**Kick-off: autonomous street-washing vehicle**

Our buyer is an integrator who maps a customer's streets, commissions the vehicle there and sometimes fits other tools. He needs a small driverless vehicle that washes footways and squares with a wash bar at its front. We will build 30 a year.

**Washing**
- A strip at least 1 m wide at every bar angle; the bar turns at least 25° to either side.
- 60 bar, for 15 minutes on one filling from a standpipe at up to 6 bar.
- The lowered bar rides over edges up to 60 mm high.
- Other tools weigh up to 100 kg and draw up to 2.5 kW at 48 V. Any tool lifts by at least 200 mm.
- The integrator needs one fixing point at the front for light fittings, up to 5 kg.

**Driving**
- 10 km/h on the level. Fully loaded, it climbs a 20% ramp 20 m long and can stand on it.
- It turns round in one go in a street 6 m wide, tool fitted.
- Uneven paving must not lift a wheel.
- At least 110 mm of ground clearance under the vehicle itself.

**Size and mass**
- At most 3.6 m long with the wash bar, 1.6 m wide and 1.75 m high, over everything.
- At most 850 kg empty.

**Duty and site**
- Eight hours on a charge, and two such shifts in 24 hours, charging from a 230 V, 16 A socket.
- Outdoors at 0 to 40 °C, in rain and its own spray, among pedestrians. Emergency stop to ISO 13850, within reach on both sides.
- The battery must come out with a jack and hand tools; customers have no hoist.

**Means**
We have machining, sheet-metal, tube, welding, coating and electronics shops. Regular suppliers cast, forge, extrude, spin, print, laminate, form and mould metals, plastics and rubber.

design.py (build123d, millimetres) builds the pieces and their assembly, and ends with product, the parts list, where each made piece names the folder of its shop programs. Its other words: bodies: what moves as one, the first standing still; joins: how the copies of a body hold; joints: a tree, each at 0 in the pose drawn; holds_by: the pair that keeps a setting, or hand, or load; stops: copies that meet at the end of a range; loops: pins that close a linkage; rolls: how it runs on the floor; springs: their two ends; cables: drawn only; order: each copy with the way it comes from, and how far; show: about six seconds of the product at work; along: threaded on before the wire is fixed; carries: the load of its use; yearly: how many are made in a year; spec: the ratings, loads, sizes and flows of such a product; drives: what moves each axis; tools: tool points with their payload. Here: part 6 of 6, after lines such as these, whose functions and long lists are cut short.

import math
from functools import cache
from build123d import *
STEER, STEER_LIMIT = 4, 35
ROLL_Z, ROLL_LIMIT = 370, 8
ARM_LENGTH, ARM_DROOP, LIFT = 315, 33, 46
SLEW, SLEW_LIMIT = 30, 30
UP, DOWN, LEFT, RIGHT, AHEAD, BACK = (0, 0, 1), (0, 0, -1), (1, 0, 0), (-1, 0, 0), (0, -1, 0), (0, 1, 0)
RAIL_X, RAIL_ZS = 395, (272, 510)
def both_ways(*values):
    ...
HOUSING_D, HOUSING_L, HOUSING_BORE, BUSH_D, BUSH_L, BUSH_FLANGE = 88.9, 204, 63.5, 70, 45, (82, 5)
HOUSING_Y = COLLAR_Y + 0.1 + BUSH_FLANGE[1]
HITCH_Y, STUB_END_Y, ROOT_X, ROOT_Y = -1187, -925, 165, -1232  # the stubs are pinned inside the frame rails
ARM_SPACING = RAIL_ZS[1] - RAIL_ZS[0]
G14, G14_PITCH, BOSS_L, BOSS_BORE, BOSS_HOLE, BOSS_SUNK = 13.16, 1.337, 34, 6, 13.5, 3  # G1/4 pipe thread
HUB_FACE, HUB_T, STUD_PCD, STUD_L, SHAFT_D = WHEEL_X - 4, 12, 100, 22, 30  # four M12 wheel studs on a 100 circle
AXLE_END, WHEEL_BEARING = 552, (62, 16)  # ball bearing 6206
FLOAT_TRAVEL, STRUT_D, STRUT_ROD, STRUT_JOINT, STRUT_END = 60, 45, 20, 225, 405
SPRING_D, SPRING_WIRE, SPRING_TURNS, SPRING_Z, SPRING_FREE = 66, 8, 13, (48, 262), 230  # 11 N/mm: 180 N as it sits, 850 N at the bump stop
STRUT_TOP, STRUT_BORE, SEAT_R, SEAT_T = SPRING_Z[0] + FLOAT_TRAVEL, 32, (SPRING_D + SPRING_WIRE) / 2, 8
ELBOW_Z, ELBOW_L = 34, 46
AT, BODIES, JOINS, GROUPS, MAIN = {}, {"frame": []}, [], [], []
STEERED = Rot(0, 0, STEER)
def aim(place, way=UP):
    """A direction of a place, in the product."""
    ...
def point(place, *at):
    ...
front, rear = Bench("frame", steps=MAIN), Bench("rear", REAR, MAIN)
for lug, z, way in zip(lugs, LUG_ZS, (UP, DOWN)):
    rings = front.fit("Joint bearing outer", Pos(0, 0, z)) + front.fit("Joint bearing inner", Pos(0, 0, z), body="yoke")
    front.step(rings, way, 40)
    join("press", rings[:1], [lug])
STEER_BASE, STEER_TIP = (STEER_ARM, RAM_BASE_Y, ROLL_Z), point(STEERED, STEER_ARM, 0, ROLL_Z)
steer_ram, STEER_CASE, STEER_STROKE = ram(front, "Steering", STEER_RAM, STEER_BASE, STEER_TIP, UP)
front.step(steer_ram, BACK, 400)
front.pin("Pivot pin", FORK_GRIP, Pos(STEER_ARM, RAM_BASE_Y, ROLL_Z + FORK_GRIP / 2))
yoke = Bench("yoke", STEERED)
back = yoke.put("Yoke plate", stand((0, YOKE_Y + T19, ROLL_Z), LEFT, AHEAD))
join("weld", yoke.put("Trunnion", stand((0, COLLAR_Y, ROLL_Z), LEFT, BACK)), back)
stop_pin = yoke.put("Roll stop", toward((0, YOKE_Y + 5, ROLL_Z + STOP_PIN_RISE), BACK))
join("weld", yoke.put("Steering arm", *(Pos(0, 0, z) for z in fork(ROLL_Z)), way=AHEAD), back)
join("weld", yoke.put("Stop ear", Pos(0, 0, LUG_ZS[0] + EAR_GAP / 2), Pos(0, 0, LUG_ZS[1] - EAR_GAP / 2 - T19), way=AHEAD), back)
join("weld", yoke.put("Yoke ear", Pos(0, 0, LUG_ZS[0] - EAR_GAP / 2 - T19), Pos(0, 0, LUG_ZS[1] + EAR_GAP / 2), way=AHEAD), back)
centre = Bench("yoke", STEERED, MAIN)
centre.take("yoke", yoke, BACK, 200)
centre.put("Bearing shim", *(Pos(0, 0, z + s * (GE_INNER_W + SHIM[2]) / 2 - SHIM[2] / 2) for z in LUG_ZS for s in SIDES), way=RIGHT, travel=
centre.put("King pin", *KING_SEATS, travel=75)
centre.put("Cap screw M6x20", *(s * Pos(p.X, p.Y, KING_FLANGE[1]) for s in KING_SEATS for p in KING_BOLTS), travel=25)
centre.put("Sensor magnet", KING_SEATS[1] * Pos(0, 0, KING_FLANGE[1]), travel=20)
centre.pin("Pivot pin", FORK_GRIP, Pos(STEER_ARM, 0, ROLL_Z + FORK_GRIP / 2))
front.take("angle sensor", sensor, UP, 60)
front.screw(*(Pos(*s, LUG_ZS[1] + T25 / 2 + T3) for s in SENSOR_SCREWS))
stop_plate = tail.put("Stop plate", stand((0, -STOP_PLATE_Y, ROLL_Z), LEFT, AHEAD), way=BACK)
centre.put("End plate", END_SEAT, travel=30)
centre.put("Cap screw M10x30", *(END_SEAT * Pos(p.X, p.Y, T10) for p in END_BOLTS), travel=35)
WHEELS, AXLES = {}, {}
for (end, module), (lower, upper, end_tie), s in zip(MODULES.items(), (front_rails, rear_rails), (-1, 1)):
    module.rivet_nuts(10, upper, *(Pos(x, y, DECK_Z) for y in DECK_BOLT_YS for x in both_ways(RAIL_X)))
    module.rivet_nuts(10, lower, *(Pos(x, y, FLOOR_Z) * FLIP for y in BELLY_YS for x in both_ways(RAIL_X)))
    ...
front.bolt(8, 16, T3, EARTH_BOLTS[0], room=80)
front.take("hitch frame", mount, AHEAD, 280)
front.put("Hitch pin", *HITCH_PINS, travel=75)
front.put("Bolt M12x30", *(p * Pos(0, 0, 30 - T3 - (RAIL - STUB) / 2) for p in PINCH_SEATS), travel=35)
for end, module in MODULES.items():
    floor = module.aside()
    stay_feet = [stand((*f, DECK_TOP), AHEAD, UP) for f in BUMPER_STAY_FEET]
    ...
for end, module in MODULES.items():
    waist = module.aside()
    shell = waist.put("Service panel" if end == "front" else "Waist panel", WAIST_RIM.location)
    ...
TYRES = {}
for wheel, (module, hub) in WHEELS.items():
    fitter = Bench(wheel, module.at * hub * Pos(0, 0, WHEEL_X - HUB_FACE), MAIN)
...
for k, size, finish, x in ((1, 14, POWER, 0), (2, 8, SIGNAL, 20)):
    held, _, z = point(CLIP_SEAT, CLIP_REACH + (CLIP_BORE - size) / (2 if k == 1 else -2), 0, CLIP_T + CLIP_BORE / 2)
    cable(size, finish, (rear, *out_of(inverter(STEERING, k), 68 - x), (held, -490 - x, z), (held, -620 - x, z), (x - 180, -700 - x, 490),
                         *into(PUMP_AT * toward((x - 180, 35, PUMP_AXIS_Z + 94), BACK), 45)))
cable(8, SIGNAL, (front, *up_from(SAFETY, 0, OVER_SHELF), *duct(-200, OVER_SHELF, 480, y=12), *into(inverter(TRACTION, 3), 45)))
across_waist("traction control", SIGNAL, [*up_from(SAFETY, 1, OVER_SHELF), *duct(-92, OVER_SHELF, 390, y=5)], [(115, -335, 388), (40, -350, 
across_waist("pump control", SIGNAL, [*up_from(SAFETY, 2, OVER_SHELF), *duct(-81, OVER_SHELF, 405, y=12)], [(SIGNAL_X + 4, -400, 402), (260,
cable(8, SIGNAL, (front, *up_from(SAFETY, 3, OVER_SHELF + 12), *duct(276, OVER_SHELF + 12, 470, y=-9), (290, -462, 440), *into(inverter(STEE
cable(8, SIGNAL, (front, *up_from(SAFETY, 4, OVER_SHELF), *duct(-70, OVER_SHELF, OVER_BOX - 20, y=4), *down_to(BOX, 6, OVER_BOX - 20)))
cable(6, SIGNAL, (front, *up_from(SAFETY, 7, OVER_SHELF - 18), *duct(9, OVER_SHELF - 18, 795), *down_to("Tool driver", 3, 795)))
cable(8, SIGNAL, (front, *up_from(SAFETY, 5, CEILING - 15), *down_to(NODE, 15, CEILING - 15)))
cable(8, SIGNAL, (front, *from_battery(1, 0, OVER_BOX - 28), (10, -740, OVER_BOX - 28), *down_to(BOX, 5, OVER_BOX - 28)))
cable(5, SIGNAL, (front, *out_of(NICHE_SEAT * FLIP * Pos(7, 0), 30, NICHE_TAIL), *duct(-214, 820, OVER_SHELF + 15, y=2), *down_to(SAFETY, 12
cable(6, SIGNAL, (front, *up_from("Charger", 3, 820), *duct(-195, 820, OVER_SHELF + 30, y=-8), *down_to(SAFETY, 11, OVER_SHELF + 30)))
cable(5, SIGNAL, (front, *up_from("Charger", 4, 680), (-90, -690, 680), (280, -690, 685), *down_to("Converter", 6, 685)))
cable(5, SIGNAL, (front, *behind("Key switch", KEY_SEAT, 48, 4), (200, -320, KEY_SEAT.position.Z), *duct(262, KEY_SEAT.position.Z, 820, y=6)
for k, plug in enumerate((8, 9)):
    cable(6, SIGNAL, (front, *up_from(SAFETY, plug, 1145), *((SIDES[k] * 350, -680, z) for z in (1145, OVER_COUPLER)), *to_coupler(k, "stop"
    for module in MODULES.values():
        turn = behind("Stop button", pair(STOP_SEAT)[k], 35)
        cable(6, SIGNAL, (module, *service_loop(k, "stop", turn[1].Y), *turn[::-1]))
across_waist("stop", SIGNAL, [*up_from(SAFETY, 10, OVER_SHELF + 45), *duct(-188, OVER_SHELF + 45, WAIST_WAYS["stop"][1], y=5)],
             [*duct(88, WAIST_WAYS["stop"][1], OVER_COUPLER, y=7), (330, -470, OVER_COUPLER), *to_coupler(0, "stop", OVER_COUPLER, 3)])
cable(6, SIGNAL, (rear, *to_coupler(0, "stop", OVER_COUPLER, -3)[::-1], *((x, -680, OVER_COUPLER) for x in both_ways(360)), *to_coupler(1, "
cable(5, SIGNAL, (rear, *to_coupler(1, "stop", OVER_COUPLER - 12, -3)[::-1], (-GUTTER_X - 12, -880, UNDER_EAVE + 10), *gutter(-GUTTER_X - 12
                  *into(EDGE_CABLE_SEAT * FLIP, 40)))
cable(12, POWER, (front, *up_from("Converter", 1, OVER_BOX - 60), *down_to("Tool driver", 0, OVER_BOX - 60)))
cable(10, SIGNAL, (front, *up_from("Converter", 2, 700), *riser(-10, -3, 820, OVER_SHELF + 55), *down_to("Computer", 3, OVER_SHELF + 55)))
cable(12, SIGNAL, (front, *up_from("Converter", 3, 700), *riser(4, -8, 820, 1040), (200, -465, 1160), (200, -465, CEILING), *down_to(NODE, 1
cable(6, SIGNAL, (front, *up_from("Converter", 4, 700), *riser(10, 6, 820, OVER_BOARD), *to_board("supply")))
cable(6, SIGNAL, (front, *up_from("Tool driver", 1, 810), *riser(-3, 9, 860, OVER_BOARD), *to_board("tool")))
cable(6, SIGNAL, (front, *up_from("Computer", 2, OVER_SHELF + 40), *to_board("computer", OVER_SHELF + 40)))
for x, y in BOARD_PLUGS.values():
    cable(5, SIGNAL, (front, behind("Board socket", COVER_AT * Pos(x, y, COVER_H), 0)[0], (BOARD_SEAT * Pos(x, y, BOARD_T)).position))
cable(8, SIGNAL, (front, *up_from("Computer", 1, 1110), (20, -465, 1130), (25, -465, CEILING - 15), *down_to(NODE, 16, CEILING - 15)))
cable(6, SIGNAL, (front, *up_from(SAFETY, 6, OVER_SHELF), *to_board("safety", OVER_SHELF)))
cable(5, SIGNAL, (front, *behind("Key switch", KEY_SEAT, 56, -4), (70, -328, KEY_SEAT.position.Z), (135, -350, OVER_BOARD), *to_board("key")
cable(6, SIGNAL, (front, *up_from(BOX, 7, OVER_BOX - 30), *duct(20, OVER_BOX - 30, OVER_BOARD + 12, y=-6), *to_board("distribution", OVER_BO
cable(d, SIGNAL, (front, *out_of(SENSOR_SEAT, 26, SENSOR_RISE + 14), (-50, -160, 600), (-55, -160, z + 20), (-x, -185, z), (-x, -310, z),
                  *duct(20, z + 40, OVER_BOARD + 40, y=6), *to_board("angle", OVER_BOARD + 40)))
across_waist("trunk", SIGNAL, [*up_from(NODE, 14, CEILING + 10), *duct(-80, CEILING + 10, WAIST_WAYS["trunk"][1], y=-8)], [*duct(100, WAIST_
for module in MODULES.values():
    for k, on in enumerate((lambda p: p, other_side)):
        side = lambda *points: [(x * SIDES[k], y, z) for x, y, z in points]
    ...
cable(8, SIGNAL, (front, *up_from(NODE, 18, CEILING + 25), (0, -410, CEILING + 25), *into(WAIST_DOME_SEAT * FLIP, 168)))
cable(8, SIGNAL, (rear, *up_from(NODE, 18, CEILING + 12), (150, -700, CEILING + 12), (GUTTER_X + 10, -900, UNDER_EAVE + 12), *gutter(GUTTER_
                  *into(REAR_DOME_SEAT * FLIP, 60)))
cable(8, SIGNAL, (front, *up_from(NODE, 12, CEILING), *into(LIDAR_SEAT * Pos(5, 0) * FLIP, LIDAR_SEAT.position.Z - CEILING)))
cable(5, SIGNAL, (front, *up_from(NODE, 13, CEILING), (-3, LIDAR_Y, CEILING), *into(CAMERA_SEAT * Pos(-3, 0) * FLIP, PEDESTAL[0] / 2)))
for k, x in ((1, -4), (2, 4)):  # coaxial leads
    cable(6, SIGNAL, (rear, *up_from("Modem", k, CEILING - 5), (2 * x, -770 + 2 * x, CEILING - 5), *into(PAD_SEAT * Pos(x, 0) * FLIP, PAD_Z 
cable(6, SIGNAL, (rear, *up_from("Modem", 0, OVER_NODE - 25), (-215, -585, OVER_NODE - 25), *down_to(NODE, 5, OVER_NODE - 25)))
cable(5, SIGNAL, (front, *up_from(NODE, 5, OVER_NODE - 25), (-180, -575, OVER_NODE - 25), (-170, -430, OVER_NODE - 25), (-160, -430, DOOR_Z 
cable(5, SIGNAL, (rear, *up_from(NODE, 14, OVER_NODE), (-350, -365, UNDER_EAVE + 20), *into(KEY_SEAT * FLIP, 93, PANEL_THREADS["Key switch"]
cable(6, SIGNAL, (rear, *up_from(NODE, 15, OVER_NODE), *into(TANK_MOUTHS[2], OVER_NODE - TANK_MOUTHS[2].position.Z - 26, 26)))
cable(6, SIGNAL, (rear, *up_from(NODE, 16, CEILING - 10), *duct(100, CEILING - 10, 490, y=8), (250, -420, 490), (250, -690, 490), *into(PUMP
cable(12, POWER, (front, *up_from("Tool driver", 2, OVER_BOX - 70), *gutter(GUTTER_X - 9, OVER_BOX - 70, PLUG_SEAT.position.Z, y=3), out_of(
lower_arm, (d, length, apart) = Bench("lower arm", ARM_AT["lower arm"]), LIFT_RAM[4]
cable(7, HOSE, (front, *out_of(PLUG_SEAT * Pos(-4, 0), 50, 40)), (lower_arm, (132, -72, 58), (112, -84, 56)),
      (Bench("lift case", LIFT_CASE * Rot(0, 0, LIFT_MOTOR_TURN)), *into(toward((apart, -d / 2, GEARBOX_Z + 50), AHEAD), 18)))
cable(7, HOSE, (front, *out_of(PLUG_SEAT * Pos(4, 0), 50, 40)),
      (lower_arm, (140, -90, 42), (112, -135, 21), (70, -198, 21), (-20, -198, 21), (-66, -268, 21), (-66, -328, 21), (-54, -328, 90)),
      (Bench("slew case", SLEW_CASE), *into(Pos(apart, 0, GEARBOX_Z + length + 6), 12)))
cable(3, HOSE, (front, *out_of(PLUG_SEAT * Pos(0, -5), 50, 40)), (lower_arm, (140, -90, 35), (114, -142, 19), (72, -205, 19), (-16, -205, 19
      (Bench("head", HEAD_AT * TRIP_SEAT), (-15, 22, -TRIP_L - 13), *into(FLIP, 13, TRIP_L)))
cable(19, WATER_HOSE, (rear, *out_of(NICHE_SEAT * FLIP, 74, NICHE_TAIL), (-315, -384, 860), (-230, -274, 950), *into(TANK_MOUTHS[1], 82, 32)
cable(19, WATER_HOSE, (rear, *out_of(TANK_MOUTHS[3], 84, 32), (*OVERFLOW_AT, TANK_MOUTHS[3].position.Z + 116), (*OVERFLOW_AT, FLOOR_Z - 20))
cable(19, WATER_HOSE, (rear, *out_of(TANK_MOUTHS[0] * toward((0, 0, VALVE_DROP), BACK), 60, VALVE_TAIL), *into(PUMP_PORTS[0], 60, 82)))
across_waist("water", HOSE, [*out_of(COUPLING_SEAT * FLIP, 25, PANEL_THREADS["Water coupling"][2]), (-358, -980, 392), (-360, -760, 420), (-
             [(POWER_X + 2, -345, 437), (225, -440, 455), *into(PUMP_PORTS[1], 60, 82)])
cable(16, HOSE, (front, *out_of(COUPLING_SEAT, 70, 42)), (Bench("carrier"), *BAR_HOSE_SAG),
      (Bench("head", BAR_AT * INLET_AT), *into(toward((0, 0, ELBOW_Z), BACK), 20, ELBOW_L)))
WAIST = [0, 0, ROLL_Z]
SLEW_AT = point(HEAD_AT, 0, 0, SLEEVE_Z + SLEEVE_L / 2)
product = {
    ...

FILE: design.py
    "joints": [
        {"name": "steer", "type": "hinge", "on": "frame", "moves": "yoke", "at": WAIST, "axis": UP, "range": [-STEER_LIMIT - STEER, STEER_LIMIT - STEER]},
        # not driven: uneven ground turns it
        {"name": "waist roll", "type": "hinge", "on": "yoke", "moves": "rear", "at": point(STEERED, 0, HOUSING_Y + HOUSING_L / 2, ROLL_Z), "axis": aim(STEERED, BACK),
         "range": [-ROLL_LIMIT, ROLL_LIMIT], "holds_by": "load"},
        {"name": "steering swing", "type": "hinge", "on": "frame", "moves": "steering case", "at": STEER_BASE, "axis": UP},
        {"name": "steering stroke", "type": "slide", "on": "steering case", "moves": "steering rod", "at": STEER_TIP, "axis": aim(STEER_CASE), "range": STEER_STROKE},
        *({"name": wheel, "type": "hinge", "on": module.body, "moves": wheel, "at": point(module.at * hub, 0, 0, AXLE_END - HUB_FACE - 16), "axis": aim(module.at, LEFT if module is front else RIGHT)}
          for wheel, (module, hub) in WHEELS.items()),
        {"name": "lift", "type": "hinge", "on": "frame", "moves": "lower arm", "at": [0, ROOT_Y, RAIL_ZS[0]], "axis": RIGHT, "range": [0, LIFT]},
        {"name": "upper root", "type": "hinge", "on": "frame", "moves": "upper arm", "at": [0, ROOT_Y, RAIL_ZS[1]], "axis": RIGHT},
        {"name": "lower nose", "type": "hinge", "on": "lower arm", "moves": "carrier", "at": point(CARRIER_AT, 0, 0, 0), "axis": LEFT},
        {"name": "lift swing", "type": "hinge", "on": "frame", "moves": "float rod", "at": LIFT_BASE, "axis": LEFT},
        # not driven: the ground pushes it in
        {"name": "float", "type": "slide", "on": "float rod", "moves": "lift rod", "at": point(STRUT_AT, 0, 0, STRUT_TOP), "axis": aim(STRUT_AT, DOWN), "range": [0, FLOAT_TRAVEL]},
        {"name": "lift stroke", "type": "slide", "on": "lift rod", "moves": "lift case", "at": LIFT_TIP, "axis": aim(STRUT_AT), "range": LIFT_STROKE},
        {"name": "slew", "type": "hinge", "on": "carrier", "moves": "head", "at": SLEW_AT, "axis": UP, "range": [-SLEW_LIMIT - SLEW, SLEW_LIMIT - SLEW]},
        {"name": "slew swing", "type": "ball", "on": "carrier", "moves": "slew case", "at": SLEW_BASE, "axis": aim(SLEW_CASE)},
        {"name": "slew stroke", "type": "slide", "on": "slew case", "moves": "slew rod", "at": SLEW_TIP, "axis": aim(SLEW_CASE), "range": SLEW_STROKE},
    ],
    "loops": [
        {"between": ["steering rod", "yoke"], "at": STEER_TIP, "axis": UP},
        {"between": ["upper arm", "carrier"], "at": point(CARRIER_AT, 0, 0, ARM_SPACING), "axis": LEFT},
        {"between": ["lift case", "lower arm"], "at": LIFT_TIP, "axis": LEFT},
        {"between": ["slew rod", "head"], "type": "ball", "at": SLEW_TIP, "axis": UP},
    ],
    "stops": [*({"joint": "waist roll", "at": a, "between": stop_pin + stop_plate} for a in both_ways(ROLL_LIMIT)),
              *({"joint": "float", "at": a, "between": float_strut} for a in (0, FLOAT_TRAVEL))],
    "springs": [{"copy": float_spring[0], "from": ["float rod", point(STRUT_AT, 0, 0, SPRING_Z[0])], "to": ["lift rod", point(STRUT_AT, 0, 0, SPRING_Z[1])]}],
    "drives": [
        # 4.5 N m at 3,500 rpm through 25:1 gives each wheel 52 N m for good, and three times that for a minute
        *({"joint": wheel, "by": AXLES[wheel], "rated": 52, "peak": 156, "speed": 840, "brake": True} for wheel in WHEELS),
        # each actuator is rated on its shortest lever: 10 kN on 140 mm, 6 kN on 138 mm, 3 kN on 62 mm; its driver limits the peak, the slew's to 4 kN on its shear pin
        {"joint": "steer", "by": steer_ram, "rated": 1400, "peak": 1800, "speed": 15, "brake": True},
        {"joint": "lift", "by": lift_ram, "rated": 780, "peak": 950, "speed": 6, "brake": True},
        {"joint": "slew", "by": slew_ram, "rated": 150, "peak": 250, "speed": 10, "brake": True},
    ],
    "tools": [{"on": "Carrier shelf-2", "at": SLEW_AT, "payload_kg": 100}],
    "rolls": {"along": AHEAD, "wheels": [[wheel, TYRES[wheel][0]] for wheel in WHEELS]},
    # 51.2 V, 250 A: battery, two 50 mm2 cores, the plus one through the lockable isolator on the outside, distribution box (fuses, precharge, two
    #   contactors). From the box, twin cables to the front and rear traction inverters (110 A peak each), pump inverter (40 A), steering inverter (30 A),
    #   converter (25 A) and, in 2 x 16 mm2, tool socket (63 A). Charging inlet, 230 V 16 A with earth, to the charger, and 58 V 57 A in 2 x 16 mm2 on to the
    #   box; earth leads go on from the charger to deck and frame. Converter and charger have their fuses behind the isolator and ahead of the contactors.
    #   The battery's own line reports to the box, and through it by CAN to the charger.
    # The converter runs only while one pole of the key or the charger enables it, and for a minute more: with the key off, 24 V and 12 V are dead.
    # Each inverter has a three-phase cable to its motor and a second cable for the encoder and, on axles and steering, the brake.
    # 24 V, 25 A: converter to tool driver, on through the tool plug to the lift and slew actuators, each with end switches and potentiometer.
    # 12 V, 40 A: converter to computer, vehicle board (which feeds the safety controller) and front node; a trunk with Ethernet goes on to the rear node.
    #   Each node serves three dome lidars, two sonars and six lamps, the front one also roof lidar, camera and filter fan, the rear one service key,
    #   level sensor, water valve and modem. The third dome looks into the waist in front, and behind the robot at the rear. Two coaxial leads join
    #   the modem to the aerial above it. Lidar, flasher and stop button of each side panel unplug at three keyed couplers.
    #   The computer knows the tool's lift and slew, and masks its echoes in the front sonars.
    # The vehicle board reads the key's other pole and the steering angle, wakes box and computer, and links computer, safety controller and tool driver
    #   by CAN. The safety controller checks that angle against the steering motor's encoder.
    # The four stop buttons are wired in two channels straight to the safety controller, the rear pair and the safety edge in series on a cable of their own.
    #   It takes the torque off the four inverters and the tool driver and opens both contactors; the brakes and the water valve then close by their springs.
    #   It does the same while the inlet's contact reports a plug or the charger reports mains, and when the trip switch, read through tool plug and tool
    #   driver, loses the slew rod. It stops the steering while the waist's dome sees someone, and reversing while the rear one does.
    # Water: filler, float valve, tank, shut-off valve, strainer, pump, solenoid valve, hose across the waist, bumper coupling, hose, wash bar.
    #   Filler, float valve and the hose between them are rated 10 bar. The pump's unloader is set until the nozzles have 60 bar.
    #   The float valve ends the filling; the overflow hose ends under the tray, and the breather keeps it from siphoning. The level sensor stops the pump
    #   before it runs dry, and the strainer's cock flushes the mesh and drains the tank.
    # Air: foam seals shut the seams of the bodies, and the deck's grommets are stopped with duct putty round their cables. The filter fan blows 60 m3/h over the
    #   shelf, and it leaves by the outlet filter below it: 9 K for the 170 W of a shift, 12 K while charging.
    #   Computer and charger have fans on their heat sinks, and run some 20 K over that air.
    "cables": CABLES,
    "order": GROUPS + MAIN,
    "carries": [{"on": ["Tank-1"], "newtons": 2000}],
    "show": [
        {"move": {"roll": 500, "slew": -SLEW, "float": 0}, "seconds": 1.5},
        {"move": {"roll": 1000, "steer": 24, "slew": -2 * SLEW, "float": 0}, "seconds": 1.5},
        {"move": {"roll": 1400, "steer": -28, "lift": LIFT, "float": 0}, "seconds": 1.5},
        {"move": {"steer": -STEER, "slew": -SLEW, "float": 0}, "seconds": 1.2},
        {"move": {"steer": 0, "lift": 0, "slew": 0, "float": 0}, "seconds": 1.2},
    ],
    "spec": {"grams": 740000, "volts": 51.2, "watts": 1400, "run_hours": 8,
             "loads": [{"on": "Carrier shelf-2", "newtons": 1000, "way": DOWN}, {"in": "Spray tube-1", "bar": 70}],
             "flows": [{"of": "water", "bar": 60, "in": point(BAR_AT * INLET_AT, 0, ELBOW_L - 3, ELBOW_Z), "out": point(BAR_AT * BOSS_SEATS[0], 0, 0, BOSS_L + 3), "bore": 4}]},
}
